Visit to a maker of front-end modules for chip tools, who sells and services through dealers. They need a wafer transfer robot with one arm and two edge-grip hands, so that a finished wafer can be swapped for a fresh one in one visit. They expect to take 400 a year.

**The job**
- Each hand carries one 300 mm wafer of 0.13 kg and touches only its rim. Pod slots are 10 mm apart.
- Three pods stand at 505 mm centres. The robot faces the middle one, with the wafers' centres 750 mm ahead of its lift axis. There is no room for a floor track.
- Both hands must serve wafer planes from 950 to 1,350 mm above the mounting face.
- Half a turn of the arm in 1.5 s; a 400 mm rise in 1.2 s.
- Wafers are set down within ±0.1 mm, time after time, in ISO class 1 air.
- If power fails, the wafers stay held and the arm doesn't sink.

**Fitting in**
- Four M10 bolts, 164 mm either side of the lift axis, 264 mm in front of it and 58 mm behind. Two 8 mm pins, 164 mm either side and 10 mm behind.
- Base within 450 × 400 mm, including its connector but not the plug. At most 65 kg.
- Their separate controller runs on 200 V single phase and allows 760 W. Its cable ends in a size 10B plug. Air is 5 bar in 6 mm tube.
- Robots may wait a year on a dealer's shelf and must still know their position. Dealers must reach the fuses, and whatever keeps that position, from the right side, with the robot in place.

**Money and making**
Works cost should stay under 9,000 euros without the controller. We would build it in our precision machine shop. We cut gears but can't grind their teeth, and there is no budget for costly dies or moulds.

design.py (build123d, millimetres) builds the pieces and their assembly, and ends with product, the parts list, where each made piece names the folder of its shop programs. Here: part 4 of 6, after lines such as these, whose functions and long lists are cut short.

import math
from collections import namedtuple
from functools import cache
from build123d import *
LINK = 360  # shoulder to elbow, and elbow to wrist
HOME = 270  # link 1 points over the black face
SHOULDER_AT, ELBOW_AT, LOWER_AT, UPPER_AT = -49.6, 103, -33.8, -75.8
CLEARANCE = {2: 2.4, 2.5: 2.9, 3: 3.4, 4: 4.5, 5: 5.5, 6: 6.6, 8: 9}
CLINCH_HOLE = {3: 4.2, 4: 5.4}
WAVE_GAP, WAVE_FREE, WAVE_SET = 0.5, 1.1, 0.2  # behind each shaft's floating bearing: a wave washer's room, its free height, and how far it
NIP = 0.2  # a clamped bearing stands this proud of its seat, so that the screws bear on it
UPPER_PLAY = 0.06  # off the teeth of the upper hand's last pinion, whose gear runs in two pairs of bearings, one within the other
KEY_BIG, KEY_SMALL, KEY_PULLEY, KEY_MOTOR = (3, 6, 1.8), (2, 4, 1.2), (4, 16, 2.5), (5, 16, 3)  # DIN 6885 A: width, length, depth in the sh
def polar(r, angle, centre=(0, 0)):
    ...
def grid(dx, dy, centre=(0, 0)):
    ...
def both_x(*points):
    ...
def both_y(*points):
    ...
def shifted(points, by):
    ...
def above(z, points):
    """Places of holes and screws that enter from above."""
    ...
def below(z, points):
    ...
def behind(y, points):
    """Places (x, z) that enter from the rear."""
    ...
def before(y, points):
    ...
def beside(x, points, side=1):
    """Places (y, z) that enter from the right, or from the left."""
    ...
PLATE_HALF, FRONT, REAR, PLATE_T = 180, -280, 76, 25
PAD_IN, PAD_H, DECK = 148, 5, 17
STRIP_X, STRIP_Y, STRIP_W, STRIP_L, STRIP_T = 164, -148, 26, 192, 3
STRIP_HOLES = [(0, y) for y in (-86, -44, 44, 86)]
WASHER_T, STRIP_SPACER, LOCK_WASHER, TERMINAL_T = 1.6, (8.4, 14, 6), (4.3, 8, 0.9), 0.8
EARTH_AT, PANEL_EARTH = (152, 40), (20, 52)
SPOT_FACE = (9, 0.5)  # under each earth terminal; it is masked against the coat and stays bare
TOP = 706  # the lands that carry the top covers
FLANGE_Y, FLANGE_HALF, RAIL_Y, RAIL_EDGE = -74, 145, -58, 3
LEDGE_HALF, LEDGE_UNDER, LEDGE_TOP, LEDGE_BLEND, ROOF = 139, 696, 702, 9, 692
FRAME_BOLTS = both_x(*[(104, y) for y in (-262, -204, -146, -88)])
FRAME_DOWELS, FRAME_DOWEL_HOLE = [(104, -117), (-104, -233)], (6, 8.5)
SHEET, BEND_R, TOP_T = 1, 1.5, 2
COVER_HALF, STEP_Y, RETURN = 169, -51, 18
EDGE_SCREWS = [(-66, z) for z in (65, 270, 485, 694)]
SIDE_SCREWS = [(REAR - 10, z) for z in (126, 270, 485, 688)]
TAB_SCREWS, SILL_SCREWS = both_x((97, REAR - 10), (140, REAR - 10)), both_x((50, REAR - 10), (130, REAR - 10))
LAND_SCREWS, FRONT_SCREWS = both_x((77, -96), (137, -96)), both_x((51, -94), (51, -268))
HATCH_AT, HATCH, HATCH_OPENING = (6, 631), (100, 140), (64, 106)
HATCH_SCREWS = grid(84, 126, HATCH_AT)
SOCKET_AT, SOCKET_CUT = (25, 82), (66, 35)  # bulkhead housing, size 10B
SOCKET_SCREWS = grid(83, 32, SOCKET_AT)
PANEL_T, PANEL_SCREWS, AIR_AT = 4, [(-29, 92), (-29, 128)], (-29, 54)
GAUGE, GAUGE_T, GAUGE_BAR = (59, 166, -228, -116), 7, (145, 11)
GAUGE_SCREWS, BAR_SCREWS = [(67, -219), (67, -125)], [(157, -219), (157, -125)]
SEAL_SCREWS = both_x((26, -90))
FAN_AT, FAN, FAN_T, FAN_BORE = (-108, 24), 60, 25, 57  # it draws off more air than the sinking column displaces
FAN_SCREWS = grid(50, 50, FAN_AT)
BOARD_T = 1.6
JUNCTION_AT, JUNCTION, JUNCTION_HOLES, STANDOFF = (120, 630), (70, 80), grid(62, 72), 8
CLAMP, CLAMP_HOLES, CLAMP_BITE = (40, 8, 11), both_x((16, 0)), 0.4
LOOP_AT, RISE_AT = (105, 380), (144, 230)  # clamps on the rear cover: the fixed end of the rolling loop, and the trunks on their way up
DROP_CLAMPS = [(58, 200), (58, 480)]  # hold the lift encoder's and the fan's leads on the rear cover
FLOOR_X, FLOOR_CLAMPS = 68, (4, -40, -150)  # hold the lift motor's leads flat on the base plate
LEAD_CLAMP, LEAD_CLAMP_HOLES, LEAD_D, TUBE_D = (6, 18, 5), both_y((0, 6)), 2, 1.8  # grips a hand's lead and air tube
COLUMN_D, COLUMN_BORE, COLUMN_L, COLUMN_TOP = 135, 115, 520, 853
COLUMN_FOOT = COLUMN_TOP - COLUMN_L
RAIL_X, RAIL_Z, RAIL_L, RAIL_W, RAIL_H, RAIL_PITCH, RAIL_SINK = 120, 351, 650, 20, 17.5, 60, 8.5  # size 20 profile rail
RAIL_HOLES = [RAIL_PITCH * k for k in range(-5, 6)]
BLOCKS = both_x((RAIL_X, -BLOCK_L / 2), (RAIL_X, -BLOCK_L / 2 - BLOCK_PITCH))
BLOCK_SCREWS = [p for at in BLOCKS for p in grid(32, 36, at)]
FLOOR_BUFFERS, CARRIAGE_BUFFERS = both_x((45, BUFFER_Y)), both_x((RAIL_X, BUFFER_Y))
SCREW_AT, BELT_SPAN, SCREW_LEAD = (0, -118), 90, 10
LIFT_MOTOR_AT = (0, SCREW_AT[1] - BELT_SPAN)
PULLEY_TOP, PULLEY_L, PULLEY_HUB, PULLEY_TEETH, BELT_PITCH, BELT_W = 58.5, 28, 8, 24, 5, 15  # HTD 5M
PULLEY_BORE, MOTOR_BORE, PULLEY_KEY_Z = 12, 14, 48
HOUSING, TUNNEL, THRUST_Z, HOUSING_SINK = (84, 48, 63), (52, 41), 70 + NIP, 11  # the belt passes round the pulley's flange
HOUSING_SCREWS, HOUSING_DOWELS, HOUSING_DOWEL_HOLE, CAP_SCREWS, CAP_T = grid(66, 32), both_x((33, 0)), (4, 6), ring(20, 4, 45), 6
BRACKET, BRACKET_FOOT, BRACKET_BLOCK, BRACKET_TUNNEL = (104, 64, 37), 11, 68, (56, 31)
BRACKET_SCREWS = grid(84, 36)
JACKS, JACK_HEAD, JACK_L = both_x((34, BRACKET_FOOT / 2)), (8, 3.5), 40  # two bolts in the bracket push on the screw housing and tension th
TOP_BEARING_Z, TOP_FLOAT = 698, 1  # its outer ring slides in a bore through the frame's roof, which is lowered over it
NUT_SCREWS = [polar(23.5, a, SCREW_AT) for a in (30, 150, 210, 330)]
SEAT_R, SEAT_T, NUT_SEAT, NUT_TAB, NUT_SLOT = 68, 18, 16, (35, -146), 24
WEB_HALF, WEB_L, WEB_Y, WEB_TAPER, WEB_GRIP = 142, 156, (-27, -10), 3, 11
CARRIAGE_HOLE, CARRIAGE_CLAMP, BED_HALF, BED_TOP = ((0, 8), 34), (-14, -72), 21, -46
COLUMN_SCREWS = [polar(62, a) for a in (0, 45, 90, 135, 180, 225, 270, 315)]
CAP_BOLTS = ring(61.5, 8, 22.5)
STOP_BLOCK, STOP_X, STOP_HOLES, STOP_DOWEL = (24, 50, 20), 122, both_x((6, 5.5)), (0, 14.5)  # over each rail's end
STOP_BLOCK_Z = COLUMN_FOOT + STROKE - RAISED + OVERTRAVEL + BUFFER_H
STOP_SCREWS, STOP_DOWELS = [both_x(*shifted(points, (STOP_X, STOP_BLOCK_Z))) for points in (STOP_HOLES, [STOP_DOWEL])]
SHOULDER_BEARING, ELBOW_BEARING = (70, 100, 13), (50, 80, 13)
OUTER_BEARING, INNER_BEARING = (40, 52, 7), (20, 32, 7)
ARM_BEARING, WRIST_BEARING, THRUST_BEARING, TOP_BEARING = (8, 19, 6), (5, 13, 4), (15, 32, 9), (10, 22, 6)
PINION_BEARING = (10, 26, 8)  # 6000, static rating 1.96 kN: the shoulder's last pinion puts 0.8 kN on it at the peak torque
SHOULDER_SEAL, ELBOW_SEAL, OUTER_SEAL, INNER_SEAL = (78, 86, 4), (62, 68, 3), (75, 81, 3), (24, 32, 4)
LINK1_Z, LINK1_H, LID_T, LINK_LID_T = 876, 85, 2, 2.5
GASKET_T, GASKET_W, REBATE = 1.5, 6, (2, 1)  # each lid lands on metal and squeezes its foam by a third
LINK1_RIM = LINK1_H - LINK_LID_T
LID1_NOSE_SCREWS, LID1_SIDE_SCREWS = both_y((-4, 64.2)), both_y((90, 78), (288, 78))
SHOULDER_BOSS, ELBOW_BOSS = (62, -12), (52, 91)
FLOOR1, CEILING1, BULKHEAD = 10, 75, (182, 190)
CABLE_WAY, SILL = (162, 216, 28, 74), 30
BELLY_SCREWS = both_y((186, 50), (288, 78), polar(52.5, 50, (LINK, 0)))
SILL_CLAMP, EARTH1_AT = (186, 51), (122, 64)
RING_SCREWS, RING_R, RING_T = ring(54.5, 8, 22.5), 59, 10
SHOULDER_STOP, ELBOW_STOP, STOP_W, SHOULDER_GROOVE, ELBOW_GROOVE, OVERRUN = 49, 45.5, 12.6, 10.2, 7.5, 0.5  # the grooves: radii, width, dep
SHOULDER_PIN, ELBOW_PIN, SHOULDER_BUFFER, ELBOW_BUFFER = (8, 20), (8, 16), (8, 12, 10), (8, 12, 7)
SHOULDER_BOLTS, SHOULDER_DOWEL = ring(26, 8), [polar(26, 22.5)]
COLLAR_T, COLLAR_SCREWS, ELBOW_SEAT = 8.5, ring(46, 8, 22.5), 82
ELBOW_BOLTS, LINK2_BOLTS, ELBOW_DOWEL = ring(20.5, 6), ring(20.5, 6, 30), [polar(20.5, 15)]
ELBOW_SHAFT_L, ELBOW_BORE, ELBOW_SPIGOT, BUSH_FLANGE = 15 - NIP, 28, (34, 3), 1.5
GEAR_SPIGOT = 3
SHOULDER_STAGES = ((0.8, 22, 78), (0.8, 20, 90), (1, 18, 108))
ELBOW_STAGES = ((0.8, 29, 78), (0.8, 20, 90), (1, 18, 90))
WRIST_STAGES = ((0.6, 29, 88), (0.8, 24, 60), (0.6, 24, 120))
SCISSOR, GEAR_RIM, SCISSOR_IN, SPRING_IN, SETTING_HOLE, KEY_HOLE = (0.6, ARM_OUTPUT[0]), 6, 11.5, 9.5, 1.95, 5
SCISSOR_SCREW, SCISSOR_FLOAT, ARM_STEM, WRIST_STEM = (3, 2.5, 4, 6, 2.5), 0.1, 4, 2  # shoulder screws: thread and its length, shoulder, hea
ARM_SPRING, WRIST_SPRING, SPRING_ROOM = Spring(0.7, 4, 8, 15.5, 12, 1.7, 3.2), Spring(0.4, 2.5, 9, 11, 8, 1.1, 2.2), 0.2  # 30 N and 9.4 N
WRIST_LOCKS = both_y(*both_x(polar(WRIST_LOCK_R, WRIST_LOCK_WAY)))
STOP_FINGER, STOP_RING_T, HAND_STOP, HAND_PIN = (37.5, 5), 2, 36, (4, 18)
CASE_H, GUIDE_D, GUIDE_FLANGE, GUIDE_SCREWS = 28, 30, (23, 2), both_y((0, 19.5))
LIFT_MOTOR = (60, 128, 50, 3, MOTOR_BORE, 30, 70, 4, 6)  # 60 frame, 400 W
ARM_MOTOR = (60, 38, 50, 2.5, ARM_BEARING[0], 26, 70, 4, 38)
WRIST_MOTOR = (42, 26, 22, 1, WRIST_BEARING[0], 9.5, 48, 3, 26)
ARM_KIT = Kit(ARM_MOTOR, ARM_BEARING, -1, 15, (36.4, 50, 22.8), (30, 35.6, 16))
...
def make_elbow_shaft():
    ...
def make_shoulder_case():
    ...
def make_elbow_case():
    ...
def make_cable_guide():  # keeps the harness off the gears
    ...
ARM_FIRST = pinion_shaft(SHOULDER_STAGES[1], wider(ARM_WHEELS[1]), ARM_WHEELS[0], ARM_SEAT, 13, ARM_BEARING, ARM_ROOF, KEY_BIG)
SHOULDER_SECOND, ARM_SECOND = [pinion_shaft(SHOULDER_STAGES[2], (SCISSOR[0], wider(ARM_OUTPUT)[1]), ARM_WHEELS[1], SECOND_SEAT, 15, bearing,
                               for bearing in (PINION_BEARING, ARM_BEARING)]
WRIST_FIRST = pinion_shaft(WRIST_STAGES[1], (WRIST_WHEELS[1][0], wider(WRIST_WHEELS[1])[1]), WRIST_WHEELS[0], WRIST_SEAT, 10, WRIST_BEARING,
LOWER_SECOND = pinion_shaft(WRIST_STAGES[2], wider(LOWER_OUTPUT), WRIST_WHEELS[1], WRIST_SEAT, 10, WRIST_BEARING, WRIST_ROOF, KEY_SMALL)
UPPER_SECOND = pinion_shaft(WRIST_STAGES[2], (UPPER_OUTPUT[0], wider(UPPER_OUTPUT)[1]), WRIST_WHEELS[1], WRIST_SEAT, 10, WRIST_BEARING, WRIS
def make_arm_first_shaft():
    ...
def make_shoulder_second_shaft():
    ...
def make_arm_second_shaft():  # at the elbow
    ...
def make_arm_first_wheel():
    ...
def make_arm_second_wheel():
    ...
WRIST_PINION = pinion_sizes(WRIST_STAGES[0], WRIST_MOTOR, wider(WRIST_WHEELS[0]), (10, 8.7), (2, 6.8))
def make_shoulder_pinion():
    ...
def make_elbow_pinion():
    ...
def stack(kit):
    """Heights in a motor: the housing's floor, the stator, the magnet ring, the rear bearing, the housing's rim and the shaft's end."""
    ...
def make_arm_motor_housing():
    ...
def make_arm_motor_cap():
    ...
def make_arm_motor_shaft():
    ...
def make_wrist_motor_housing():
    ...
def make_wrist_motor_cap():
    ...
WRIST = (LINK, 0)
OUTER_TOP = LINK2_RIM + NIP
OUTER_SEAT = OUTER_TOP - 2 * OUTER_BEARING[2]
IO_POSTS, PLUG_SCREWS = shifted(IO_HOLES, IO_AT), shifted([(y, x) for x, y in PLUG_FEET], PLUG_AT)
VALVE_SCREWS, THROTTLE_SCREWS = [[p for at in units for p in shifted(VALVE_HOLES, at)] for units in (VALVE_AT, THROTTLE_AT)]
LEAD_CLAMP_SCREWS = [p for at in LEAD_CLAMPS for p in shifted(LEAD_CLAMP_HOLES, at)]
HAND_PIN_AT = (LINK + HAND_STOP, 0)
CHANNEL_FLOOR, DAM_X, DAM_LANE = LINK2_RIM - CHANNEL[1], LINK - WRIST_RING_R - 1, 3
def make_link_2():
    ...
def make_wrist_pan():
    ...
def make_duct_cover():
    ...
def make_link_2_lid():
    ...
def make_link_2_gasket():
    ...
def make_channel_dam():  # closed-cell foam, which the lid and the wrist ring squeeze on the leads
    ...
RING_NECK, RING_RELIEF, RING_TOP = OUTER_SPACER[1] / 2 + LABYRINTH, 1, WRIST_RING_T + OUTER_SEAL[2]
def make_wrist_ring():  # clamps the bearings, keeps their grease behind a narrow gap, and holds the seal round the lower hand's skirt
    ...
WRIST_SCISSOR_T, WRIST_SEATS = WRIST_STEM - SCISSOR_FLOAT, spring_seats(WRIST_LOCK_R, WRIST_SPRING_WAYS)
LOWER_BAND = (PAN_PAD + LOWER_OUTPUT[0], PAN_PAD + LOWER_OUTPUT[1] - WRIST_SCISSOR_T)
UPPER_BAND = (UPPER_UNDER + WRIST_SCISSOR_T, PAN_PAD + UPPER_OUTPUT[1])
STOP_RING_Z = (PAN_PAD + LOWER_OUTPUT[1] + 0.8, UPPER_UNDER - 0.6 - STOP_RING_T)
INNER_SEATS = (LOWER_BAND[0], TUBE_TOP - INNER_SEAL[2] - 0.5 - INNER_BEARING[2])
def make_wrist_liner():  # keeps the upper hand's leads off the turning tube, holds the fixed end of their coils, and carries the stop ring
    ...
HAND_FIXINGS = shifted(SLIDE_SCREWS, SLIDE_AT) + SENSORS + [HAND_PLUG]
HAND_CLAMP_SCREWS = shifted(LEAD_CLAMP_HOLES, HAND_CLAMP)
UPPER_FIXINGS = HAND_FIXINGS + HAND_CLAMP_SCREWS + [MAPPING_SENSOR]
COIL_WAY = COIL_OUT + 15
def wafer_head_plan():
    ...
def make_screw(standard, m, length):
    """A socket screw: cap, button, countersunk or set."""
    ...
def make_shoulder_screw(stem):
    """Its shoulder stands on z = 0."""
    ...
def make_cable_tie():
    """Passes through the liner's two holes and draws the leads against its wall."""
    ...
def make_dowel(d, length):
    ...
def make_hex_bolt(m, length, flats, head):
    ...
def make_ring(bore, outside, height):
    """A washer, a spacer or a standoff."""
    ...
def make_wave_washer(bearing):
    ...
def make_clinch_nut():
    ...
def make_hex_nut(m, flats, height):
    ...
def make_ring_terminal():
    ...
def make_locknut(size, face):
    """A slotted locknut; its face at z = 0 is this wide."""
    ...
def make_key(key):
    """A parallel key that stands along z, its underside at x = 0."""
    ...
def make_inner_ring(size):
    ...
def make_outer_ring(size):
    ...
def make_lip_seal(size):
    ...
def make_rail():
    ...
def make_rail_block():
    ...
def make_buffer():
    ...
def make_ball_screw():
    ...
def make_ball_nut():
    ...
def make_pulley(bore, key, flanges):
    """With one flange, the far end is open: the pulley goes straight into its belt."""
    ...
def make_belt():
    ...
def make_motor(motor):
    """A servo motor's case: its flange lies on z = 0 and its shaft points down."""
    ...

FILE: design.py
@cache
def make_rotor(motor):
    length, r, reach = motor[1], motor[4] / 2, motor[5]
    with BuildPart() as rotor:
        revolve(profile([(0, -reach), (r, -reach, 0.4), (r, length - 9), (0, length - 9)]), Axis.Z)
        keyseat(MOTOR_BORE, KEY_MOTOR, PULLEY_KEY_Z - PLATE_T - BRACKET[2])
    return rotor.part


@cache
def make_encoder():
    flange, flange_t, body, height = ENCODER
    with BuildPart() as encoder:
        revolve(profile([(0, 1), (4, 1), (4, 0), (flange / 2, 0), (flange / 2, flange_t), (body / 2, flange_t), (body / 2, height), (0, height)]), Axis.Z)
        raise_(patch(-4, 4, 5, flange / 2), 0.5, height)  # its socket
        drilled(above(flange_t, ENCODER_SCREWS), CLEARANCE[2], flange_t)
    return encoder.part


def make_fan():
    with BuildPart() as fan:
        with BuildSketch():
            RectangleRounded(FAN, FAN, 4)
            Circle(FAN_BORE / 2, mode=Mode.SUBTRACT)
        extrude(amount=FAN_T)
        raise_(discs(((0, 0), 14.5)), 0, FAN_T - 0.5)
        with PolarLocations(0, 3):
            Box(FAN / 2 - 1, 3.8, 2.4, align=(Align.MIN, Align.CENTER, Align.MIN))
        with Locations(*[Pos(0, 0, FAN_T / 2 + 1) * Rot(0, 0, k * 360 / 7) * Rot(38, 0, 0) for k in range(7)]):
            Box(FAN_BORE / 2 - 1.5, 15, 1, align=(Align.MIN, Align.CENTER, Align.CENTER))
        drilled(above(FAN_T, grid(50, 50)), 4.3, FAN_T)
    return fan.part


def make_socket_base():
    with BuildPart() as base:
        with BuildSketch():
            RectangleRounded(*SOCKET_BASE[:2], 5)
            RectangleRounded(*SOCKET_INSERT[:2], 3, mode=Mode.SUBTRACT)
        extrude(amount=-SOCKET_BASE[2])
        drilled(above(0, grid(83, 32)), CLEARANCE[4], SOCKET_BASE[2])
    return base.part


def make_socket_housing():
    with BuildPart() as housing:
        with BuildSketch():
            RectangleRounded(*SOCKET_FLANGE[:2], 4)
        extrude(amount=SOCKET_FLANGE[2])
        with BuildSketch():
            RectangleRounded(*SOCKET_BODY[:2], 5)
        extrude(amount=SOCKET_BODY[2])
        with Locations(Pos(0, 0, 18) * Rot(0, 90, 0)):
            Cylinder(4, SOCKET_BODY[0] + 2 * LEVER_T + 0.4)  # the lever's pivots
        with BuildSketch():
            RectangleRounded(*SOCKET_INSERT[:2], 3)
        extrude(amount=SOCKET_BODY[2], mode=Mode.SUBTRACT)
        drilled(above(SOCKET_FLANGE[2], grid(83, 32)), CLEARANCE[4], SOCKET_FLANGE[2])
    return housing.part


def make_socket_insert():
    with BuildPart() as insert:
        with BuildSketch(Plane.XY.offset(-8)):
            RectangleRounded(*SOCKET_INSERT[:2], 3)
        extrude(amount=SOCKET_INSERT[2] + 8)
        with BuildSketch(Plane.XY.offset(SOCKET_INSERT[2])):
            with GridLocations(19, 1, 3, 1):
                RectangleRounded(16, 27, 2)
        extrude(amount=-12, mode=Mode.SUBTRACT)
        with Locations(*[(x + u, v, SOCKET_INSERT[2] - 8) for x in (-19, 0, 19) for u in (-4, 4) for v in range(-9, 10, 3)]):
            Cylinder(0.8, 8)
    return insert.part


def make_socket_lever():
    inner = SOCKET_BODY[0] / 2 + 0.1
    with BuildPart() as lever:
        for s in (1, -1):
            cheek = outline([(7, 11, 5), (7, 25, 5), (-14, 34, 5), (-34, 31, 3), (-34, 22, 3), (-16, 11, 5)]) - discs(((0, 18), 4))
            extrude(Plane.YZ.offset(s * inner) * cheek, amount=LEVER_T, dir=(s, 0, 0))
        raise_(patch(-inner, inner, -34, -34 + LEVER_T), 25, 28)
        raise_(patch(-22, 22, -34, -34 + LEVER_T), 25, 42)
    return lever.part


def make_air_fitting():
    with BuildPart() as fitting:
        revolve(profile([(2, -AIR_IN), (4, -AIR_IN, 0.6), (4, 0), (6, 0), (6, AIR_OUT - 4, 0.6), (4.5, AIR_OUT - 4), (4.5, AIR_OUT - 1.5), (6, AIR_OUT - 1.5), (6, AIR_OUT), (3, AIR_OUT), (3, 4), (2, 4)]), Axis.Z)
        with BuildSketch():
            RegularPolygon(7, 6, major_radius=False)
            Circle(5, mode=Mode.SUBTRACT)
        extrude(amount=6)
    return fitting.part


def make_blanking_plug():
    with BuildPart() as plug:
        revolve(profile([(2.3, -TOP_T - 1.2), (2.8, -TOP_T - 1.2), (3.3, -TOP_T), (2.95, -TOP_T), (2.95, 0), (4, 0), (4, 1, 0.5), (0, 1), (0, 0), (2.3, 0)]), Axis.Z)
        for half in ((4, 0.6), (0.6, 4)):  # four barbed fingers
            sink(patch(-half[0], half[0], -half[1], half[1]), -TOP_T - 1.2, 0)
    return plug.part


def make_plug_block(size, feet):
    """A block of keyed sockets, on a flange."""
    with BuildPart() as block:
        raise_(patch(-size[0] / 2, size[0] / 2, -size[1] / 2, size[1] / 2, 1.5), 0, size[2])
        raise_(slots([(0, 0)], 2 * feet[0][0] + 8, 10), 0, 3)
        drilled(above(3, feet), CLEARANCE[3], 3)
    return block.part


@cache
def make_valve(size):
    """A valve or a throttle."""
    with BuildPart() as valve:
        Box(*size, align=(Align.CENTER, Align.CENTER, Align.MIN))
        drilled(above(size[2], VALVE_HOLES), 3.2, size[2])
    return valve.part


def table_section(play):
    return outline(mirrored([(7 + play, SLIDE[2] - TABLE_T - 1 - play), (7 + play, SLIDE[2] - 3 + play), (5.5 + play, SLIDE[2] - 3 + play), (5.5 + play, SLIDE[2])]))


@cache
def make_slide_body():
    with BuildPart() as body:
        Box(*SLIDE[:2], SLIDE[2] - 0.3, align=(Align.CENTER, Align.CENTER, Align.MIN))
        extrude(Plane.YZ * table_section(0.03), amount=(TABLE_L + GRIP_STROKE) / 2, both=True, mode=Mode.SUBTRACT)
        drilled(below(0, SLIDE_SCREWS), 2.5, 6)
    return body.part


@cache
def make_slide_table():
    with BuildPart() as table:
        extrude(Plane.YZ * table_section(0), amount=TABLE_L / 2, both=True)
        drilled(above(SLIDE[2], shifted(TABLE_SCREWS, (-TABLE_X, 0))), 2, TABLE_T)
    return table.part


@cache
def make_sensor(size):
    """A small potted unit that one screw holds from below."""
    with BuildPart() as sensor:
        raise_(patch(-size[0] / 2, size[0] / 2, -size[1] / 2, size[1] / 2, 1), 0, size[2])
        drilled(below(0, [(0, 0)]), 2.5, 6)
    return sensor.part


@cache
def make_wafer_head():
    with BuildPart() as head:
        raise_(wafer_head_plan(), 0, FORK_T)
    return head.part


@cache
def make_mapping_head():
    with BuildPart() as head:
        Box(*MAPPER_SIZE, FORK_T, align=(Align.CENTER, Align.CENTER, Align.MIN))
    return head.part


def spun(angle):
    return Rot(0, 0, angle)


def on(frame, places):
    return [frame * place for place in places]


BASE, LIFT, SHOULDER = Location(), Pos(0, 0, COLUMN_FOOT), Pos(0, 0, COLUMN_TOP)
LINK1_WAY = HOME + SHOULDER_AT
LINK2_WAY = LINK1_WAY + 180 + ELBOW_AT
ELBOW_XY = polar(LINK, LINK1_WAY)
WRIST_XY = polar(LINK, LINK2_WAY, ELBOW_XY)
L1, L2 = Pos(0, 0, LINK1_Z) * spun(LINK1_WAY), Pos(*ELBOW_XY, LINK2_Z) * spun(LINK2_WAY)
LOWER, UPPER = [Pos(*WRIST_XY, z) * spun(LINK2_WAY + 180 + at) for z, at in ((LOWER_Z, LOWER_AT), (UPPER_Z, UPPER_AT))]
OUTER, INNER = [L2 * Pos(*WRIST) * spun(180 + at) for at in (LOWER_AT, UPPER_AT)]
ELBOW = L2 * Pos(0, 0, LINK2_BOSS[1] - ELBOW_SHAFT_L)
G1, G2, G3 = L1 * Pos(0, 0, FLOOR1), L1 * Pos(LINK, 0, CEILING1) * Rot(0, 180, 0), L2 * Pos(0, 0, PAN_PAD)
GUIDES = [G1 * Pos(0, 0, SHOULDER_CASE["guide"]), G2 * Pos(0, 0, ELBOW_CASE["guide"])]
SHOULDER_OUT, ELBOW_OUT = G1 * spun(-LINK1_WAY), G2 * spun(180 - ELBOW_AT)
RING_AT, COLLAR_AT = L1 * Pos(0, 0, SHOULDER_BOSS[1]), L1 * Pos(LINK, 0, ELBOW_BOSS[1])
SCREW_AXIS, LIFT_AXIS = Pos(*SCREW_AT) * spun(PULLEY_TURN), Pos(*LIFT_MOTOR_AT) * spun(PULLEY_TURN - 180)
PULLEY_AT = Pos(0, 0, PULLEY_TOP) * Rot(180, 0, 0)
RIGHT_SIDE = Plane.YZ.offset(COVER_HALF).location
EARTHS = [Pos(*EARTH_AT, PLATE_T - SPOT_FACE[1]), L1 * Pos(*EARTH1_AT, FLOOR1 - SPOT_FACE[1]), L2 * Pos(*EARTH2_AT, FLOOR2 + IO_RISE - SPOT_FACE[1]) * spun(-90),
          beside(SHEET + PANEL_T - COVER_HALF, [PANEL_EARTH], -1)[0] * spun(-90)]
TERMINALS = [at * Pos(0, 0, LOCK_WASHER[2]) for at in EARTHS]
SOCKET = RIGHT_SIDE * Pos(*SOCKET_AT, SOCKET_BASE[2])
HOUSING_TOP, BRACKET_TOP, JUNCTION_Y = PLATE_T + HOUSING[2], PLATE_T + BRACKET[2], REAR - STANDOFF
CAP_Z = HOUSING_TOP + NIP
CLAMP_PLACES = [*before(REAR - SHEET, [LOOP_AT]), *on(LIFT, behind(CARRIAGE_CLAMP[0], [(0, CARRIAGE_CLAMP[1])])), before(REAR - SHEET, [RISE_AT])[0] * spun(180),
                G1 * Pos(*SHOULDER_CLAMP, SHOULDER_SILL) * spun(90)]
SILL_PLACES = [L1 * Pos(*SILL_CLAMP, SILL) * spun(90), L2 * Pos(*FOREARM_CLAMP, FOREARM_SILL) * spun(-90),
               *[at * spun(180) for at in above(PLATE_T, [(FLOOR_X, y) for y in FLOOR_CLAMPS]) + before(REAR - SHEET, DROP_CLAMPS)]]

# The four gear trains: frame, axes, stages, and how far each shaft is turned.
AXES = ("shoulder", "elbow", "lower hand", "upper hand")
TAKE_UP = (take_up(SHOULDER_STAGES), take_up(ELBOW_STAGES), -take_up(WRIST_STAGES), take_up(WRIST_STAGES, UPPER_PLAY))  # the lower hand's scissor lies face down
TRAINS = [(frame, axes, stages, phases(stages, ways, phase + turn / 2)) for turn, (frame, axes, stages, ways, phase) in zip(TAKE_UP, (
    (G1, SHOULDER_AXES, SHOULDER_STAGES, ARM_WAYS, -LINK1_WAY), (G2, ELBOW_AXES, ELBOW_STAGES, ARM_WAYS, 180 - ELBOW_AT),
    (G3, WRIST_AXES[1], WRIST_STAGES, WRIST_WAYS[1], 180 + LOWER_AT), (G3, WRIST_AXES[-1], WRIST_STAGES, WRIST_WAYS[-1], 180 + UPPER_AT)))]
SECOND, FIRST, PINION = [[frame * Pos(*axes[k + 1]) * spun(turns[k]) for frame, axes, _, turns in TRAINS] for k in range(3)]
FLANGE_Z = (CASE_H, CASE_H, FLOOR2 - PAN_PAD, FLOOR2 - PAN_PAD)
MOTOR_AT = [frame * Pos(*axes[3], z) * spun(turn) for (frame, axes, _, _), z, turn in zip(TRAINS, FLANGE_Z, (-90, 0, 90, 90))]
ROTOR_AT = [at * Pos(0, 0, z) for at, z in zip(PINION, FLANGE_Z)]
KITS = (ARM_KIT, ARM_KIT, WRIST_KIT, WRIST_KIT)
STATORS, ENCODERS, MAGNET_RINGS, MAGNETS = [[at * Pos(0, 0, z(kit)) for at, kit in zip(frames, KITS)] for frames, z in (
    (MOTOR_AT, lambda kit: stack(kit).stator), (MOTOR_AT, lambda kit: kit.motor[1]), (ROTOR_AT, lambda kit: stack(kit).rotor), (ROTOR_AT, lambda kit: stack(kit).end))]
MOTOR_JOURNALS = [at * Pos(0, 0, z) for at, kit in zip(ROTOR_AT, KITS) for z in (kit.bearing_z, stack(kit).rear)]
LIFT_MOTOR_PLACE = Pos(*LIFT_MOTOR_AT, BRACKET_TOP) * spun(-90)
SHAFTS = [(at, sizes) for k, pair in enumerate([(SHOULDER_SECOND, ARM_FIRST), (ARM_SECOND, ARM_FIRST), (LOWER_SECOND, WRIST_FIRST), (UPPER_SECOND, WRIST_FIRST)]) for at, sizes in zip((SECOND[k], FIRST[k]), pair)]
SHAFT_KEYS = [at * Pos(sizes["d"] / 2 - sizes["key"][2], 0, sizes["key_z"]) for at, sizes in SHAFTS]
JOURNALS = [at * Pos(0, 0, z) for at, sizes in SHAFTS for z in (-sizes["bearing"][2], sizes["roof"])]
ARM_WAVES = [at * Pos(0, 0, ARM_BEARING[2] - WAVE_SET) for at in JOURNALS[3:8:2] + MOTOR_JOURNALS[1:4:2]]
WRIST_WAVES = [at * Pos(0, 0, -WAVE_GAP) for at in JOURNALS[8::2]] + [at * Pos(0, 0, WRIST_BEARING[2] - WAVE_SET) for at in MOTOR_JOURNALS[5::2]]
SCISSOR_SEATS = [SHOULDER_OUT, ELBOW_OUT, OUTER * Pos(0, 0, LOWER_BAND[1]) * Rot(180, 0, 0), INNER * Pos(0, 0, UPPER_BAND[0])]
SCISSORS = [at * spun(abs(turn)) for at, turn in zip(SCISSOR_SEATS, TAKE_UP)]
SPRINGS = [[frame * at * Pos(0, -spring.fitted / 2, z + (pocket_depth(spring) - spring.sunk) / 2) * Rot(-90, 0, 0) for at in seats] for frame, (spring, seats, z) in zip(
    SCISSOR_SEATS, [(ARM_SPRING, arm_seats(stages[2]), SCISSOR[1]) for stages in (SHOULDER_STAGES, ELBOW_STAGES)] + [(WRIST_SPRING, WRIST_SEATS, 0)] * 2)]
STOP_RINGS = [at * Pos(0, 0, z) for at, z in zip((OUTER, INNER), STOP_RING_Z)]
STOP_PINS = [RING_AT * Pos(SHOULDER_STOP, 0, -0.5) * Rot(180, 0, 0), COLLAR_AT * Pos(ELBOW_STOP, 0)]

HANDS = (LOWER, UPPER)
FORKS = [LOWER * Pos(0, 0, LOWER_FORK), UPPER * Pos(0, 0, UPPER_FORK)]
BARS = [at * Pos(0, 0, FORK_T) for at in FORKS]
PADS = [LOWER * Pos(0, 0, LOWER_PAD), UPPER * Pos(0, 0, UPPER_FLOOR)]
PUSHERS = [at * Pos(0, 0, SLIDE[2]) for at in PADS]
TIPS = [PUSHERS[0] * Pos(ROLLER_X, 0, PUSHER_T), PUSHERS[1] * Pos(ROLLER_X, 0) * Rot(180, 0, 0)]
NUT_Z = (LOWER_Z + LOWER_DECK[1] - LINK2_Z, UPPER_Z + UPPER_WELL[1] - LINK2_Z)
POTTING = LOWER * spun(COIL_WAY) * Pos(-RISER[0], 0, (COIL_ROOM[1] + LOWER_DECK[1]) / 2)

# Bearings: sizes, catalogue name, grams of each ring, places.
BEARINGS = {
    "Thrust bearing": (THRUST_BEARING, "angular contact ball bearing 7002, 15 x 32 x 9, of a preloaded pair", (19, 11), on(SCREW_AXIS, [Pos(0, 0, THRUST_Z + k * THRUST_BEARING[2]) for k in (0, 1)])),
    "Top bearing": (TOP_BEARING, "BEARING 6900", None, [Pos(*SCREW_AT, TOP_BEARING_Z)]),
    "Shoulder bearing": (SHOULDER_BEARING, "crossed roller bearing 70 x 100 x 13, split outer ring, 27.7 kN", (200, 150), [RING_AT]),
    "Elbow bearing": (ELBOW_BEARING, "crossed roller bearing 50 x 80 x 13, split outer ring, 20.9 kN", (160, 110), [L1 * Pos(LINK, 0, ELBOW_SEAT)]),
    "Pinion bearing": (PINION_BEARING, "BEARING 6000", None, JOURNALS[:2]),
    "Arm bearing": (ARM_BEARING, "BEARING 698", None, JOURNALS[2:8]),
    "Wrist bearing": (WRIST_BEARING, "BEARING 695", None, JOURNALS[8:]),
    "Arm motor bearing": (ARM_BEARING, "BEARING 698", None, MOTOR_JOURNALS[:4]),
    "Wrist motor bearing": (WRIST_BEARING, "BEARING 695", None, MOTOR_JOURNALS[4:]),
    "Outer tube bearing": (OUTER_BEARING, "angular contact ball bearing 71808, 40 x 52 x 7, of a preloaded pair, 4.9 kN", (18, 14), on(OUTER, [Pos(0, 0, OUTER_SEAT + k * OUTER_BEARING[2]) for k in (0, 1)])),
    "Inner tube bearing": (INNER_BEARING, "angular contact ball bearing 71804, 20 x 32 x 7, of a preloaded pair, 3.9 kN", (11, 7), on(INNER, [Pos(0, 0, z) for z in INNER_SEATS])),
}

# Screws and pins: standard, thread or diameter, length, body, places.
CAP, BUTTON, SUNK, SET, HEX, PIN, HARD_PIN, STEMMED = "ISO4762", "ISO7380", "ISO10642", "ISO4026", "ISO4017", "ISO2338", "ISO8734", "shoulder screw"
STRIP_SCREWS = both_x(*shifted(STRIP_HOLES, (STRIP_X, STRIP_Y)))
FIXINGS = {
    "Frame bolt": (CAP, 6, 20, "base", below(PAD_H + 9, FRAME_BOLTS)),
    "Frame dowel": (PIN, 6, 16, "base", above(PLATE_T - 8, FRAME_DOWELS)),
    "Strip screw": (CAP, 8, 25, "base", above(PLATE_T + STRIP_T + STRIP_SPACER[2], STRIP_SCREWS)),
    "Earth screw": (CAP, 4, 8, "base", [TERMINALS[0] * Pos(0, 0, TERMINAL_T)]),
    "Panel earth screw": (CAP, 4, 5, "base", [TERMINALS[3] * Pos(0, 0, TERMINAL_T)]),
    "Floor clamp screw": (CAP, 3, 16, "base", [p for at in SILL_PLACES[2:5] for p in on(at, above(CLAMP[2], CLAMP_HOLES))]),
    "Jack bolt": (HEX, 5, JACK_L, "base", behind(SCREW_AT[1] - HOUSING[1] / 2 - JACK_HEAD[1], shifted(JACKS, (0, PLATE_T)))),
    "Housing screw": (CAP, 6, 60, "base", above(HOUSING_TOP - HOUSING_SINK, shifted(HOUSING_SCREWS, SCREW_AT))),
    "Housing dowel": (PIN, 4, 10, "base", above(PLATE_T - 4.5, shifted(HOUSING_DOWELS, SCREW_AT))),
    "Bearing cap screw": (CAP, 4, 12, "base", above(CAP_Z + CAP_T, shifted(CAP_SCREWS, SCREW_AT))),
    "Bracket screw": (CAP, 6, 20, "base", above(PLATE_T + BRACKET_FOOT + WASHER_T, shifted(BRACKET_SCREWS, LIFT_MOTOR_AT))),
    "Lift motor screw": (CAP, 4, 12, "base", above(BRACKET_TOP + LIFT_MOTOR[8], motor_screws(LIFT_MOTOR, LIFT_MOTOR_AT))),
    "Fan screw": (CAP, 4, 30, "base", above(PLATE_T + FAN_T, FAN_SCREWS)),
    "Rail screw": (CAP, 5, 16, "base", behind(RAIL_Y + RAIL_H - RAIL_SINK, both_x(*[(RAIL_X, RAIL_Z + z) for z in RAIL_HOLES]))),
    "Stop block screw": (CAP, 6, 60, "base", behind(RAIL_Y + STOP_BLOCK[1], STOP_SCREWS)),
    "Stop block dowel": (PIN, 6, 16, "base", behind(RAIL_Y - 8, STOP_DOWELS)),
    "Sill screw": (BUTTON, 4, 8, "base", above(PLATE_T + SHEET, SILL_SCREWS)),
    "Junction board screw": (CAP, 3, 6, "base", before(JUNCTION_Y - BOARD_T, JUNCTION_POSTS)),
    "Right edge screw": (BUTTON, 4, 8, "base", beside(FLANGE_HALF + SHEET, EDGE_SCREWS)),

    "Left edge screw": (BUTTON, 4, 8, "base", beside(FLANGE_HALF + SHEET, EDGE_SCREWS, -1)),
    "Right cover screw": (BUTTON, 4, 6, "base", beside(COVER_HALF, SIDE_SCREWS)),
    "Left cover screw": (BUTTON, 4, 6, "base", beside(COVER_HALF, SIDE_SCREWS, -1)),
    "Panel screw": (BUTTON, 4, 6, "base", beside(COVER_HALF, PANEL_SCREWS)),
    "Socket screw": (CAP, 4, 14, "base", beside(COVER_HALF + SOCKET_BASE[2] + SOCKET_FLANGE[2], SOCKET_SCREWS)),
    "Hatch screw": (BUTTON, 4, 6, "base", beside(COVER_HALF + SHEET, HATCH_SCREWS)),
    "Top cover screw": (BUTTON, 4, 10, "base", above(TOP + TOP_T, LAND_SCREWS + FRONT_SCREWS)),
    "Tab screw": (BUTTON, 4, 6, "base", above(TOP + TOP_T, TAB_SCREWS)),
    "Seal screw": (SUNK, 3, 10, "base", above(TOP, SEAL_SCREWS)),
    "Gauge plate screw": (SUNK, 4, 12, "base", above(LEDGE_TOP + GAUGE_T, GAUGE_SCREWS)),
    "Gauge bar screw": (SUNK, 4, 16, "base", above(LEDGE_TOP + GAUGE_T, BAR_SCREWS)),
    "Screw pulley set screw": (SET, 5, 5, "ball screw", on(SCREW_AXIS, beside(PULLEY_BORE / 2 + KEY_PULLEY[0] - KEY_PULLEY[2] + 5, [(0, PULLEY_TOP - PULLEY_HUB / 2)]))),
    "Motor pulley set screw": (SET, 5, 4, "lift rotor", on(LIFT_AXIS, beside(MOTOR_BORE / 2 + KEY_MOTOR[0] - KEY_MOTOR[2] + 4, [(0, PULLEY_TOP - PULLEY_HUB / 2)]))),
    "Block screw": (CAP, 5, 16, "column", on(LIFT, behind(BLOCK_Y + WEB_GRIP, BLOCK_SCREWS))),
    "Ball nut screw": (CAP, 5, 25, "column", on(LIFT, below(-NUT_SEAT - NUT_FLANGE[2], NUT_SCREWS))),
    "Column screw": (SUNK, 5, 30, "column", on(LIFT, below(-SEAT_T, COLUMN_SCREWS))),
    "Carriage clamp screw": (CAP, 3, 16, "column", on(CLAMP_PLACES[1], above(CLAMP[2], CLAMP_HOLES))),
    "Shoulder shaft screw": (CAP, 4, 12, "column", on(SHOULDER, above(-4.5, CAP_BOLTS))),
    "Shoulder scissor screw": (STEMMED, 3, ARM_STEM, "shoulder scissor", on(SCISSORS[0], above(SCISSOR[1], locks(SHOULDER_STAGES[2])))),
    "Shoulder gear screw": (CAP, 5, 16, "column", on(SHOULDER_OUT, above(SHOULDER_FACE + 4, SHOULDER_BOLTS))),
    "Shoulder gear dowel": (PIN, 4, 12, "column", on(SHOULDER, above(SHOULDER_TOP - 5.5, SHOULDER_DOWEL))),
    "Shoulder ring screw": (CAP, 4, 12, "link 1", on(RING_AT, below(4.5 - RING_T, RING_SCREWS))),
    "Collar screw": (CAP, 4, 12, "link 1", on(COLLAR_AT, above(COLLAR_T - 4.5, COLLAR_SCREWS))),
    "Shoulder stop pin": (HARD_PIN, *SHOULDER_PIN, "link 1", STOP_PINS[:1]),
    "Elbow stop pin": (HARD_PIN, *ELBOW_PIN, "link 1", STOP_PINS[1:]),
    "Shoulder case screw": (CAP, 4, 30, "link 1", on(G1, above(CASE_H - 4.5, SHOULDER_CASE["screws"]))),
    "Elbow case screw": (CAP, 4, 30, "link 1", on(G2, above(CASE_H - 4.5, ELBOW_CASE["screws"]))),
    "Shoulder case dowel": (PIN, 4, 12, "link 1", on(G1, above(-4.5, SHOULDER_CASE["dowels"]))),
    "Elbow case dowel": (PIN, 4, 12, "link 1", on(G2, above(-4.5, ELBOW_CASE["dowels"]))),
    "Shoulder motor screw": (CAP, 4, 45, "link 1", on(MOTOR_AT[0], above(ARM_MOTOR[8], motor_screws(ARM_MOTOR)))),
    "Elbow motor screw": (CAP, 4, 45, "link 1", on(MOTOR_AT[1], above(ARM_MOTOR[8], motor_screws(ARM_MOTOR)))),
    "Shoulder encoder screw": (CAP, 2, 6, "link 1", on(ENCODERS[0], above(ENCODER[1], ENCODER_SCREWS))),
    "Elbow encoder screw": (CAP, 2, 6, "link 1", on(ENCODERS[1], above(ENCODER[1], ENCODER_SCREWS))),
    "Shoulder guide screw": (BUTTON, 3, 8, "link 1", on(GUIDES[0], above(GUIDE_FLANGE[1], GUIDE_SCREWS))),
    "Elbow guide screw": (BUTTON, 3, 8, "link 1", on(GUIDES[1], above(GUIDE_FLANGE[1], GUIDE_SCREWS))),
    "Harness block screw": (CAP, 3, 8, "link 1", on(G1, above(CASE_H + 3, shifted(BLOCK_FEET, BLOCK_AT)))),
    "Shoulder clamp screw": (CAP, 3, 16, "link 1", on(CLAMP_PLACES[3], above(CLAMP[2], CLAMP_HOLES))),
    "Sill clamp screw": (CAP, 3, 16, "link 1", on(SILL_PLACES[0], above(CLAMP[2], CLAMP_HOLES))),
    "Link 1 lid screw": (BUTTON, 3, 8, "link 1", on(L1, above(LINK1_H, LID1_NOSE_SCREWS + LID1_SIDE_SCREWS))),
    "Belly screw": (SUNK, 2.5, 8, "link 1", on(L1, below(0, BELLY_SCREWS))),
    "Shoulder set screw": (SET, 3, 4, "shoulder rotor", on(PINION[0], beside(ARM_MOTOR[4] / 2 - FLAT + 4, [(0, SET_SCREW_Z)]))),
    "Elbow set screw": (SET, 3, 4, "elbow rotor", on(PINION[1], beside(ARM_MOTOR[4] / 2 - FLAT + 4, [(0, SET_SCREW_Z)]))),
    "Lower set screw": (SET, 2, 3, "lower hand rotor", on(PINION[2], beside(WRIST_MOTOR[4] / 2 - FLAT + 3, [(0, WRIST_PINION["screw"][1])]))),
    "Upper set screw": (SET, 2, 3, "upper hand rotor", on(PINION[3], beside(WRIST_MOTOR[4] / 2 - FLAT + 3, [(0, WRIST_PINION["screw"][1])]))),
    "Link 1 earth screw": (CAP, 4, 8, "link 1", [TERMINALS[1] * Pos(0, 0, TERMINAL_T)]),
    "Link 2 earth screw": (CAP, 4, 10, "link 2", [TERMINALS[2] * Pos(0, 0, TERMINAL_T)]),
    "Elbow scissor screw": (STEMMED, 3, ARM_STEM, "elbow scissor", on(SCISSORS[1], above(SCISSOR[1], locks(ELBOW_STAGES[2])))),
    "Elbow gear screw": (CAP, 4, 16, "link 2", on(ELBOW, below(-NIP - GEAR_SPIGOT - 4, ELBOW_BOLTS))),
    "Elbow gear dowel": (PIN, 3, 10, "link 2", on(ELBOW, below(4.5, ELBOW_DOWEL))),
    "Link 2 screw": (CAP, 4, 20, "link 2", on(L2, above(FLOOR2, LINK2_BOLTS))),
    "Link 2 dowel": (PIN, 3, 8, "link 2", on(ELBOW, above(ELBOW_SHAFT_L - 4.5, ELBOW_DOWEL))),
    "Pan screw": (SUNK, 3, 16, "link 2", on(L2, below(0, PAN_SCREWS))),
    "Pan dowel": (PIN, 3, 10, "link 2", on(L2, below(PAN_T + 4.5, PAN_DOWELS))),
    "Lower stop pin": (HARD_PIN, *HAND_PIN, "link 2", on(L2, below(STOP_RING_Z[0] - 0.2 + HAND_PIN[1], [HAND_PIN_AT]))),
    "Upper stop pin": (HARD_PIN, *HAND_PIN, "link 2", on(L2, below(STOP_RING_Z[1] + STOP_RING_T + 0.1, [HAND_PIN_AT]))),
    "Duct screw": (CAP, 2, 6, "link 2", on(L2, above(PAN_PAD, DUCT_SCREWS))),
    "Liner screw": (CAP, 2.5, 8, "link 2", on(L2, above(PAN_PAD + LINER_FLANGE[1], shifted(LINER_SCREWS, WRIST)))),
    "Setting plug": (SET, 4, 5, "link 2", on(L2, below(0, [SETTING_PLUG]))),
    "Forearm clamp screw": (CAP, 3, 16, "link 2", on(SILL_PLACES[1], above(CLAMP[2], CLAMP_HOLES))),
    "Lead clamp screw": (CAP, 3, 10, "link 2", on(L2, above(FLOOR2 + LEAD_CLAMP[2], LEAD_CLAMP_SCREWS))),
    "Wrist ring screw": (SUNK, 3, 8, "link 2", on(L2, above(OUTER_TOP + WRIST_RING_T, shifted(WRIST_RING_SCREWS, WRIST)))),
    "Wrist motor screw": (CAP, 3, 30, "link 2", [p for at in MOTOR_AT[2:] for p in on(at, above(WRIST_MOTOR[8], motor_screws(WRIST_MOTOR)))]),
    "Lower encoder screw": (CAP, 2, 6, "link 2", on(ENCODERS[2], above(ENCODER[1], ENCODER_SCREWS))),
    "Upper encoder screw": (CAP, 2, 6, "link 2", on(ENCODERS[3], above(ENCODER[1], ENCODER_SCREWS))),
    "IO board screw": (CAP, 3, 8, "link 2", on(L2, above(FLOOR2 + IO_RISE + BOARD_T, IO_POSTS))),
    "Power plug screw": (CAP, 3, 6, "link 2", on(L2, above(FLOOR2 + 3, PLUG_SCREWS))),
    "Valve screw": (CAP, 3, 20, "link 2", on(L2, above(FLOOR2 + VALVE_SIZE[2], VALVE_SCREWS))),
    "Throttle screw": (CAP, 3, 14, "link 2", on(L2, above(FLOOR2 + THROTTLE_SIZE[2], THROTTLE_SCREWS))),
    "Link 2 lid screw": (BUTTON, 3, 8, "link 2", on(L2, above(LINK2_H, LID2_SCREWS))),
    "Lower unit screw": (SUNK, 2.5, 12, "lower hand", on(LOWER, below(LOWER_STEP[1], HAND_FIXINGS))),
    "Lower scissor screw": (STEMMED, 3, WRIST_STEM, "lower hand", on(OUTER, above(LOWER_BAND[1], WRIST_LOCKS))),
    "Lower clamp screw": (SUNK, 2.5, 16, "lower hand", on(LOWER, below(0, HAND_CLAMP_SCREWS))),
    "Lower levelling screw": (SET, 3, 10, "lower hand", on(FORKS[0], below(-LOWER_HOLDER_T - 10, LOWER_LEVELS))),
    "Lower draw screw": (CAP, 3, 10, "lower hand", on(LOWER, below(LOWER_STEP[1] + DRAW_SINK, LOWER_DRAWS))),
    "Lower fork screw": (SUNK, 3, 10, "lower hand", on(BARS[0], above(BAR_T, FORK_SCREWS))),
    "Lower fork dowel": (PIN, 3, 6, "lower hand", on(BARS[0], below(-0.2, FORK_DOWELS))),
    "Lower guide screw": (SUNK, 2, 6, "lower hand", on(BARS[0], above(GUIDE_H, TIP_GUIDES))),
    "Lower ear screw": (SUNK, 2, 8, "lower hand", on(BARS[0], above(BAR_T, both_y(*EAR_SCREWS)))),
    "Hub lid screw": (SUNK, 2.5, 8, "lower hand", on(LOWER, above(LOWER_H + LID_T, HUB_LID_SCREWS))),
    "Lower lid screw": (SUNK, 2.5, 8, "lower hand", on(LOWER, above(LOWER_H + LID_T, LOWER_LID_SCREWS))),
    "Lower pusher screw": (SUNK, 2, 5, "lower pusher", on(PUSHERS[0], above(PUSHER_T, TABLE_SCREWS))),
    "Lower tip screw": (SUNK, 2, 6, "lower pusher", [TIPS[0] * Pos(0, 0, ROLLER_H)]),
    "Upper unit screw": (SUNK, 2.5, 6, "upper hand", on(UPPER, below(0, UPPER_FIXINGS))),
    "Upper scissor screw": (STEMMED, 3, WRIST_STEM, "upper hand", on(INNER, below(UPPER_BAND[0], WRIST_LOCKS))),
    "Upper levelling screw": (SET, 3, 5, "upper hand", on(FORKS[1], above(5, UPPER_LEVELS))),
    "Upper draw screw": (CAP, 3, 8, "upper hand", on(UPPER, above(UPPER_H, UPPER_DRAWS))),
    "Upper fork screw": (SUNK, 3, 8, "upper hand", on(BARS[1], above(BAR_T, FORK_SCREWS))),
    "Upper fork dowel": (PIN, 3, 5, "upper hand", on(BARS[1], below(-0.2, FORK_DOWELS))),
    "Upper guide screw": (SUNK, 2, 6, "upper hand", on(BARS[1], above(GUIDE_H, TIP_GUIDES))),
    "Upper ear screw": (SUNK, 2, 8, "upper hand", on(BARS[1], above(BAR_T, both_y(*EAR_SCREWS)))),
    "Upper lid screw": (CAP, 2.5, 12, "upper hand", on(UPPER, above(UPPER_H + UPPER_LID - NOTCH[1], UPPER_LID_SCREWS))),
    "Upper front screw": (SUNK, 2.5, 12, "upper hand", on(UPPER, below(0, UPPER_FRONT_SCREWS))),
    "Upper pusher screw": (SUNK, 2, 5, "upper pusher", on(PUSHERS[1], above(PUSHER_T, TABLE_SCREWS))),
    "Upper tip screw": (SUNK, 2, 6, "upper pusher", [TIPS[1] * Pos(0, 0, ROLLER_H)]),
}
CLINCH_NUTS = (beside(SHEET - BACK_HALF, SIDE_SCREWS, -1) + beside(SHEET - BACK_HALF, SIDE_SCREWS) + below(TOP - SHEET, TAB_SCREWS) + beside(-BACK_HALF, HATCH_SCREWS, -1))


def fixings(name):
    standard, m, length, _, places = FIXINGS[name]
    if standard in (PIN, HARD_PIN):
        part = make_dowel(m, length)
    else:
        part = make_shoulder_screw(length) if standard == STEMMED else make_hex_bolt(m, length, *JACK_HEAD) if standard == HEX else make_screw(standard, m, length)
    return [at * part for at in places]


def inner_rings(name):
    return [at * make_inner_ring(BEARINGS[name][0]) for at in BEARINGS[name][3]]


def outer_rings(name):
    return [at * make_outer_ring(BEARINGS[name][0]) for at in BEARINGS[name][3]]


if __name__ == "__main__":
    assembly = Compound(children=[
        BASE * make_base_plate(),  # Base plate-1
        BASE * make_frame(),  # Frame-1
        *[at * make_clamp_strip() for at in above(PLATE_T, both_x((STRIP_X, STRIP_Y)))],  # Clamp strip
        *[at * make_ring(*STRIP_SPACER) for at in above(PLATE_T + STRIP_T, STRIP_SCREWS)],  # Strip spacer
        BASE * make_left_cover(),  # Left cover-1
        BASE * make_right_cover(),  # Right cover-1
        BASE * make_rear_cover(),  # Rear cover-1
        *[at * make_clinch_nut() for at in CLINCH_NUTS],  # Clinch nut
        Pos(0, 0, TOP) * make_top_cover(),  # Top cover-1
        Pos(0, 0, TOP) * make_front_cover(),  # Front cover-1
        Pos(*SCREW_AT, TOP + TOP_T) * make_blanking_plug(),  # Grease plug-1
        RIGHT_SIDE * Pos(*HATCH_AT) * make_hatch(),  # Hatch-1
        RIGHT_SIDE * Pos(0, 0, -SHEET - PANEL_T) * make_socket_panel(),  # Socket panel-1
        SOCKET * make_socket_base(),  # Socket base-1
        SOCKET * make_socket_housing(),  # Socket housing-1
        SOCKET * make_socket_insert(),  # Socket insert-1
        SOCKET * make_socket_lever(),  # Socket lever-1
        RIGHT_SIDE * Pos(*AIR_AT) * make_air_fitting(),  # Air fitting-1
        RIGHT_SIDE * Pos(*AIR_AT, -SHEET - PANEL_T - 4) * make_hex_nut(8, 13, 4),  # Fitting nut-1
        Pos(0, 0, LEDGE_TOP) * make_gauge_plate(),  # Gauge plate-1
        Pos(0, 0, LEDGE_TOP) * make_gauge_bar(),  # Gauge bar-1
        Pos(0, 0, TOP) * make_column_seal(),  # Column seal-1
        Pos(*FAN_AT, PLATE_T) * make_fan(),  # Fan-1
        *[at * make_ring_terminal() for at in TERMINALS],  # Earth terminal
        *[at * make_ring(*LOCK_WASHER) for at in EARTHS],  # Earth washer
        *[at * make_ring(3, CLINCH_HOLE[3], STANDOFF) for at in before(REAR, JUNCTION_POSTS)],  # Standoff
        before(JUNCTION_Y, [JUNCTION_AT])[0] * make_junction_board(),  # Junction board-1
        *[at * make_cable_clamp() for at in CLAMP_PLACES],  # Cable clamp
        *[at * make_sill_clamp() for at in SILL_PLACES],  # Sill clamp
        *[at * Pos(*HAND_CLAMP) * make_lead_clamp() for at in PADS],  # Lead clamp
        *[at * make_bay_clamp() for at in on(L2, above(FLOOR2, LEAD_CLAMPS))],  # Bay clamp
        *[at * make_dowel(3, 16) for at in before(REAR, LOOP_STUDS)],  # Clamp stud
        *[at * make_hex_nut(3, 5.5, 2.4) for at in before(REAR - SHEET - CLAMP[2], LOOP_STUDS)],  # Clamp nut

        Pos(*SCREW_AT, PLATE_T) * make_screw_housing(),  # Screw housing-1
        Pos(*SCREW_AT, CAP_Z) * make_bearing_cap(),  # Bearing cap-1
        SCREW_AXIS * make_ball_screw(),  # Ball screw-1
        LIFT * Pos(*SCREW_AT, -NUT_SEAT) * make_ball_nut(),  # Ball nut-1
        SCREW_AXIS * Pos(0, 0, THRUST_Z) * Rot(180, 0, 0) * make_locknut(SCREW_NUT, 20),  # Screw locknut-1
        Pos(*LIFT_MOTOR_AT, PLATE_T) * make_motor_bracket(),  # Motor bracket-1
        *[at * make_ring(6.4, 12, WASHER_T) for at in above(PLATE_T + BRACKET_FOOT, shifted(BRACKET_SCREWS, LIFT_MOTOR_AT))],  # Bracket washer
        LIFT_MOTOR_PLACE * make_motor(LIFT_MOTOR),  # Lift motor-1
        LIFT_AXIS * Pos(0, 0, BRACKET_TOP) * make_rotor(LIFT_MOTOR),  # Lift rotor-1
        SCREW_AXIS * PULLEY_AT * make_pulley(PULLEY_BORE, KEY_PULLEY, 2),  # Screw pulley-1
        LIFT_AXIS * PULLEY_AT * make_pulley(MOTOR_BORE, KEY_MOTOR, 1),  # Motor pulley-1
        SCREW_AXIS * Pos(PULLEY_BORE / 2 - KEY_PULLEY[2], 0, PULLEY_KEY_Z) * make_key(KEY_PULLEY),  # Pulley key-1
        LIFT_AXIS * Pos(MOTOR_BORE / 2 - KEY_MOTOR[2], 0, PULLEY_KEY_Z) * make_key(KEY_MOTOR),  # Motor key-1
        Pos(0, SCREW_AT[1] - BELT_SPAN / 2, PULLEY_TOP - (PULLEY_L + PULLEY_HUB) / 2) * spun(90) * make_belt(),  # Lift belt-1
        *[at * make_rail() for at in behind(RAIL_Y, both_x((RAIL_X, RAIL_Z)))],  # Rail
        *[at * make_rail_block() for at in on(LIFT, behind(RAIL_Y, BLOCKS))],  # Rail block
        *[at * make_stop_block() for at in above(STOP_BLOCK_Z, both_x((STOP_X, RAIL_Y)))],  # Stop block
        *[at * make_buffer() for at in above(PLATE_T, FLOOR_BUFFERS) + on(LIFT, above(0, CARRIAGE_BUFFERS))],  # Buffer
        LIFT * make_carriage(),  # Carriage-1
        LIFT * make_column(),  # Column-1

        SHOULDER * make_shoulder_shaft(),  # Shoulder shaft-1
        SHOULDER_OUT * make_shoulder_gear(),  # Shoulder gear-1
        SCISSORS[0] * make_shoulder_scissor(),  # Shoulder scissor-1
        L1 * make_link_1(),  # Link 1-1
        RING_AT * make_shoulder_ring(),  # Shoulder ring-1
        RING_AT * Pos(0, 0, -SHOULDER_SEAL[2] - 1.5) * make_lip_seal(SHOULDER_SEAL),  # Shoulder seal-1
        G1 * make_shoulder_case(),  # Shoulder case-1
        G2 * make_elbow_case(),  # Elbow case-1
        *[at * make_cable_guide() for at in GUIDES],  # Cable guide
        *[at * make_arm_motor_housing() for at in MOTOR_AT[:2]],  # Arm motor housing
        *[at * make_arm_motor_cap() for at in MOTOR_AT[:2]],  # Arm motor cap

        *[at * make_arm_motor_shaft() for at in ROTOR_AT[:2]],  # Arm motor shaft
        *[at * make_ring(*ARM_KIT.stator) for at in STATORS[:2]],  # Arm stator
        *[at * make_ring(*ARM_KIT.rotor) for at in MAGNET_RINGS[:2]],  # Arm rotor
        *[at * make_encoder() for at in ENCODERS],  # Encoder
        *[at * make_dowel(*ENCODER_MAGNET) for at in MAGNETS],  # Encoder magnet
        *[at * make_wave_washer(ARM_BEARING) for at in ARM_WAVES],  # Arm wave washer
        JOURNALS[1] * Pos(0, 0, PINION_BEARING[2] - WAVE_SET) * make_wave_washer(PINION_BEARING),  # Pinion wave washer-1
        PINION[0] * make_shoulder_pinion(),  # Shoulder pinion-1
        PINION[1] * make_elbow_pinion(),  # Elbow pinion-1
        *[at * make_arm_first_shaft() for at in FIRST[:2]],  # Arm first shaft
        *[at * make_arm_first_wheel() for at in FIRST[:2]],  # Arm first wheel
        SECOND[0] * make_shoulder_second_shaft(),  # Shoulder second shaft-1
        SECOND[1] * make_arm_second_shaft(),  # Arm second shaft-1
        *[at * make_arm_second_wheel() for at in SECOND[:2]],  # Arm second wheel
        *[at * make_key(KEY_BIG) for at in SHAFT_KEYS[:4]],  # Arm key
        G1 * Pos(*BLOCK_AT, CASE_H) * make_plug_block(BLOCK_SIZE, BLOCK_FEET),  # Harness block-1
        L1 * Pos(0, 0, LINK1_RIM) * make_link_1_gasket(),  # Link 1 gasket-1
        L1 * Pos(0, 0, LINK1_RIM) * make_link_1_lid(),  # Link 1 lid-1
        L1 * Pos(0, 0, LID_T + GASKET_T) * make_belly_gasket(),  # Belly gasket-1
        L1 * make_link_1_belly(),  # Link 1 belly-1
        COLLAR_AT * make_elbow_collar(),  # Elbow collar-1
        COLLAR_AT * Pos(0, 0, COLLAR_T) * Rot(180, 0, 0) * make_lip_seal(ELBOW_SEAL),  # Elbow seal-1
        ELBOW * make_elbow_shaft(),  # Elbow shaft-1
        ELBOW_OUT * make_elbow_gear(),  # Elbow gear-1
        SCISSORS[1] * make_elbow_scissor(),  # Elbow scissor-1
        *[at * make_arm_spring() for at in SPRINGS[0] + SPRINGS[1]],  # Arm spring
        STOP_PINS[0] * Pos(0, 0, SHOULDER_PIN[1] - SHOULDER_BUFFER[2] - 0.2) * make_ring(*SHOULDER_BUFFER),  # Stop bush-1
        STOP_PINS[1] * Pos(0, 0, ELBOW_PIN[1] - ELBOW_BUFFER[2] - 0.2) * make_ring(*ELBOW_BUFFER),  # Short stop bush-1

        L2 * make_link_2(),  # Link 2-1
        L2 * make_wrist_pan(),  # Wrist pan-1
        L2 * Pos(0, 0, LINK2_RIM) * make_link_2_gasket(),  # Link 2 gasket-1
        L2 * Pos(0, 0, LINK2_RIM) * make_link_2_lid(),  # Link 2 lid-1
        L2 * Pos(*WRIST, OUTER_TOP) * make_wrist_ring(),  # Wrist ring-1
        L2 * Pos(*WRIST, OUTER_TOP + RING_TOP) * Rot(180, 0, 0) * make_lip_seal(OUTER_SEAL),  # Outer seal-1
        L2 * Pos(DAM_X - DAM[0] / 2, 0, CHANNEL_FLOOR) * Plane.YZ.location * make_channel_dam(),  # Channel dam-1
        L2 * Pos(0, 0, PAN_PAD - SHEET) * make_duct_cover(),  # Duct cover-1
        L2 * Pos(*WRIST, PAN_PAD) * make_wrist_liner(),  # Wrist liner-1
        L2 * Pos(*WRIST, TIE_Z) * make_cable_tie(),  # Cable tie-1
        *[at * make_wrist_motor_housing() for at in MOTOR_AT[2:]],  # Wrist motor housing
        *[at * make_wrist_motor_cap() for at in MOTOR_AT[2:]],  # Wrist motor cap
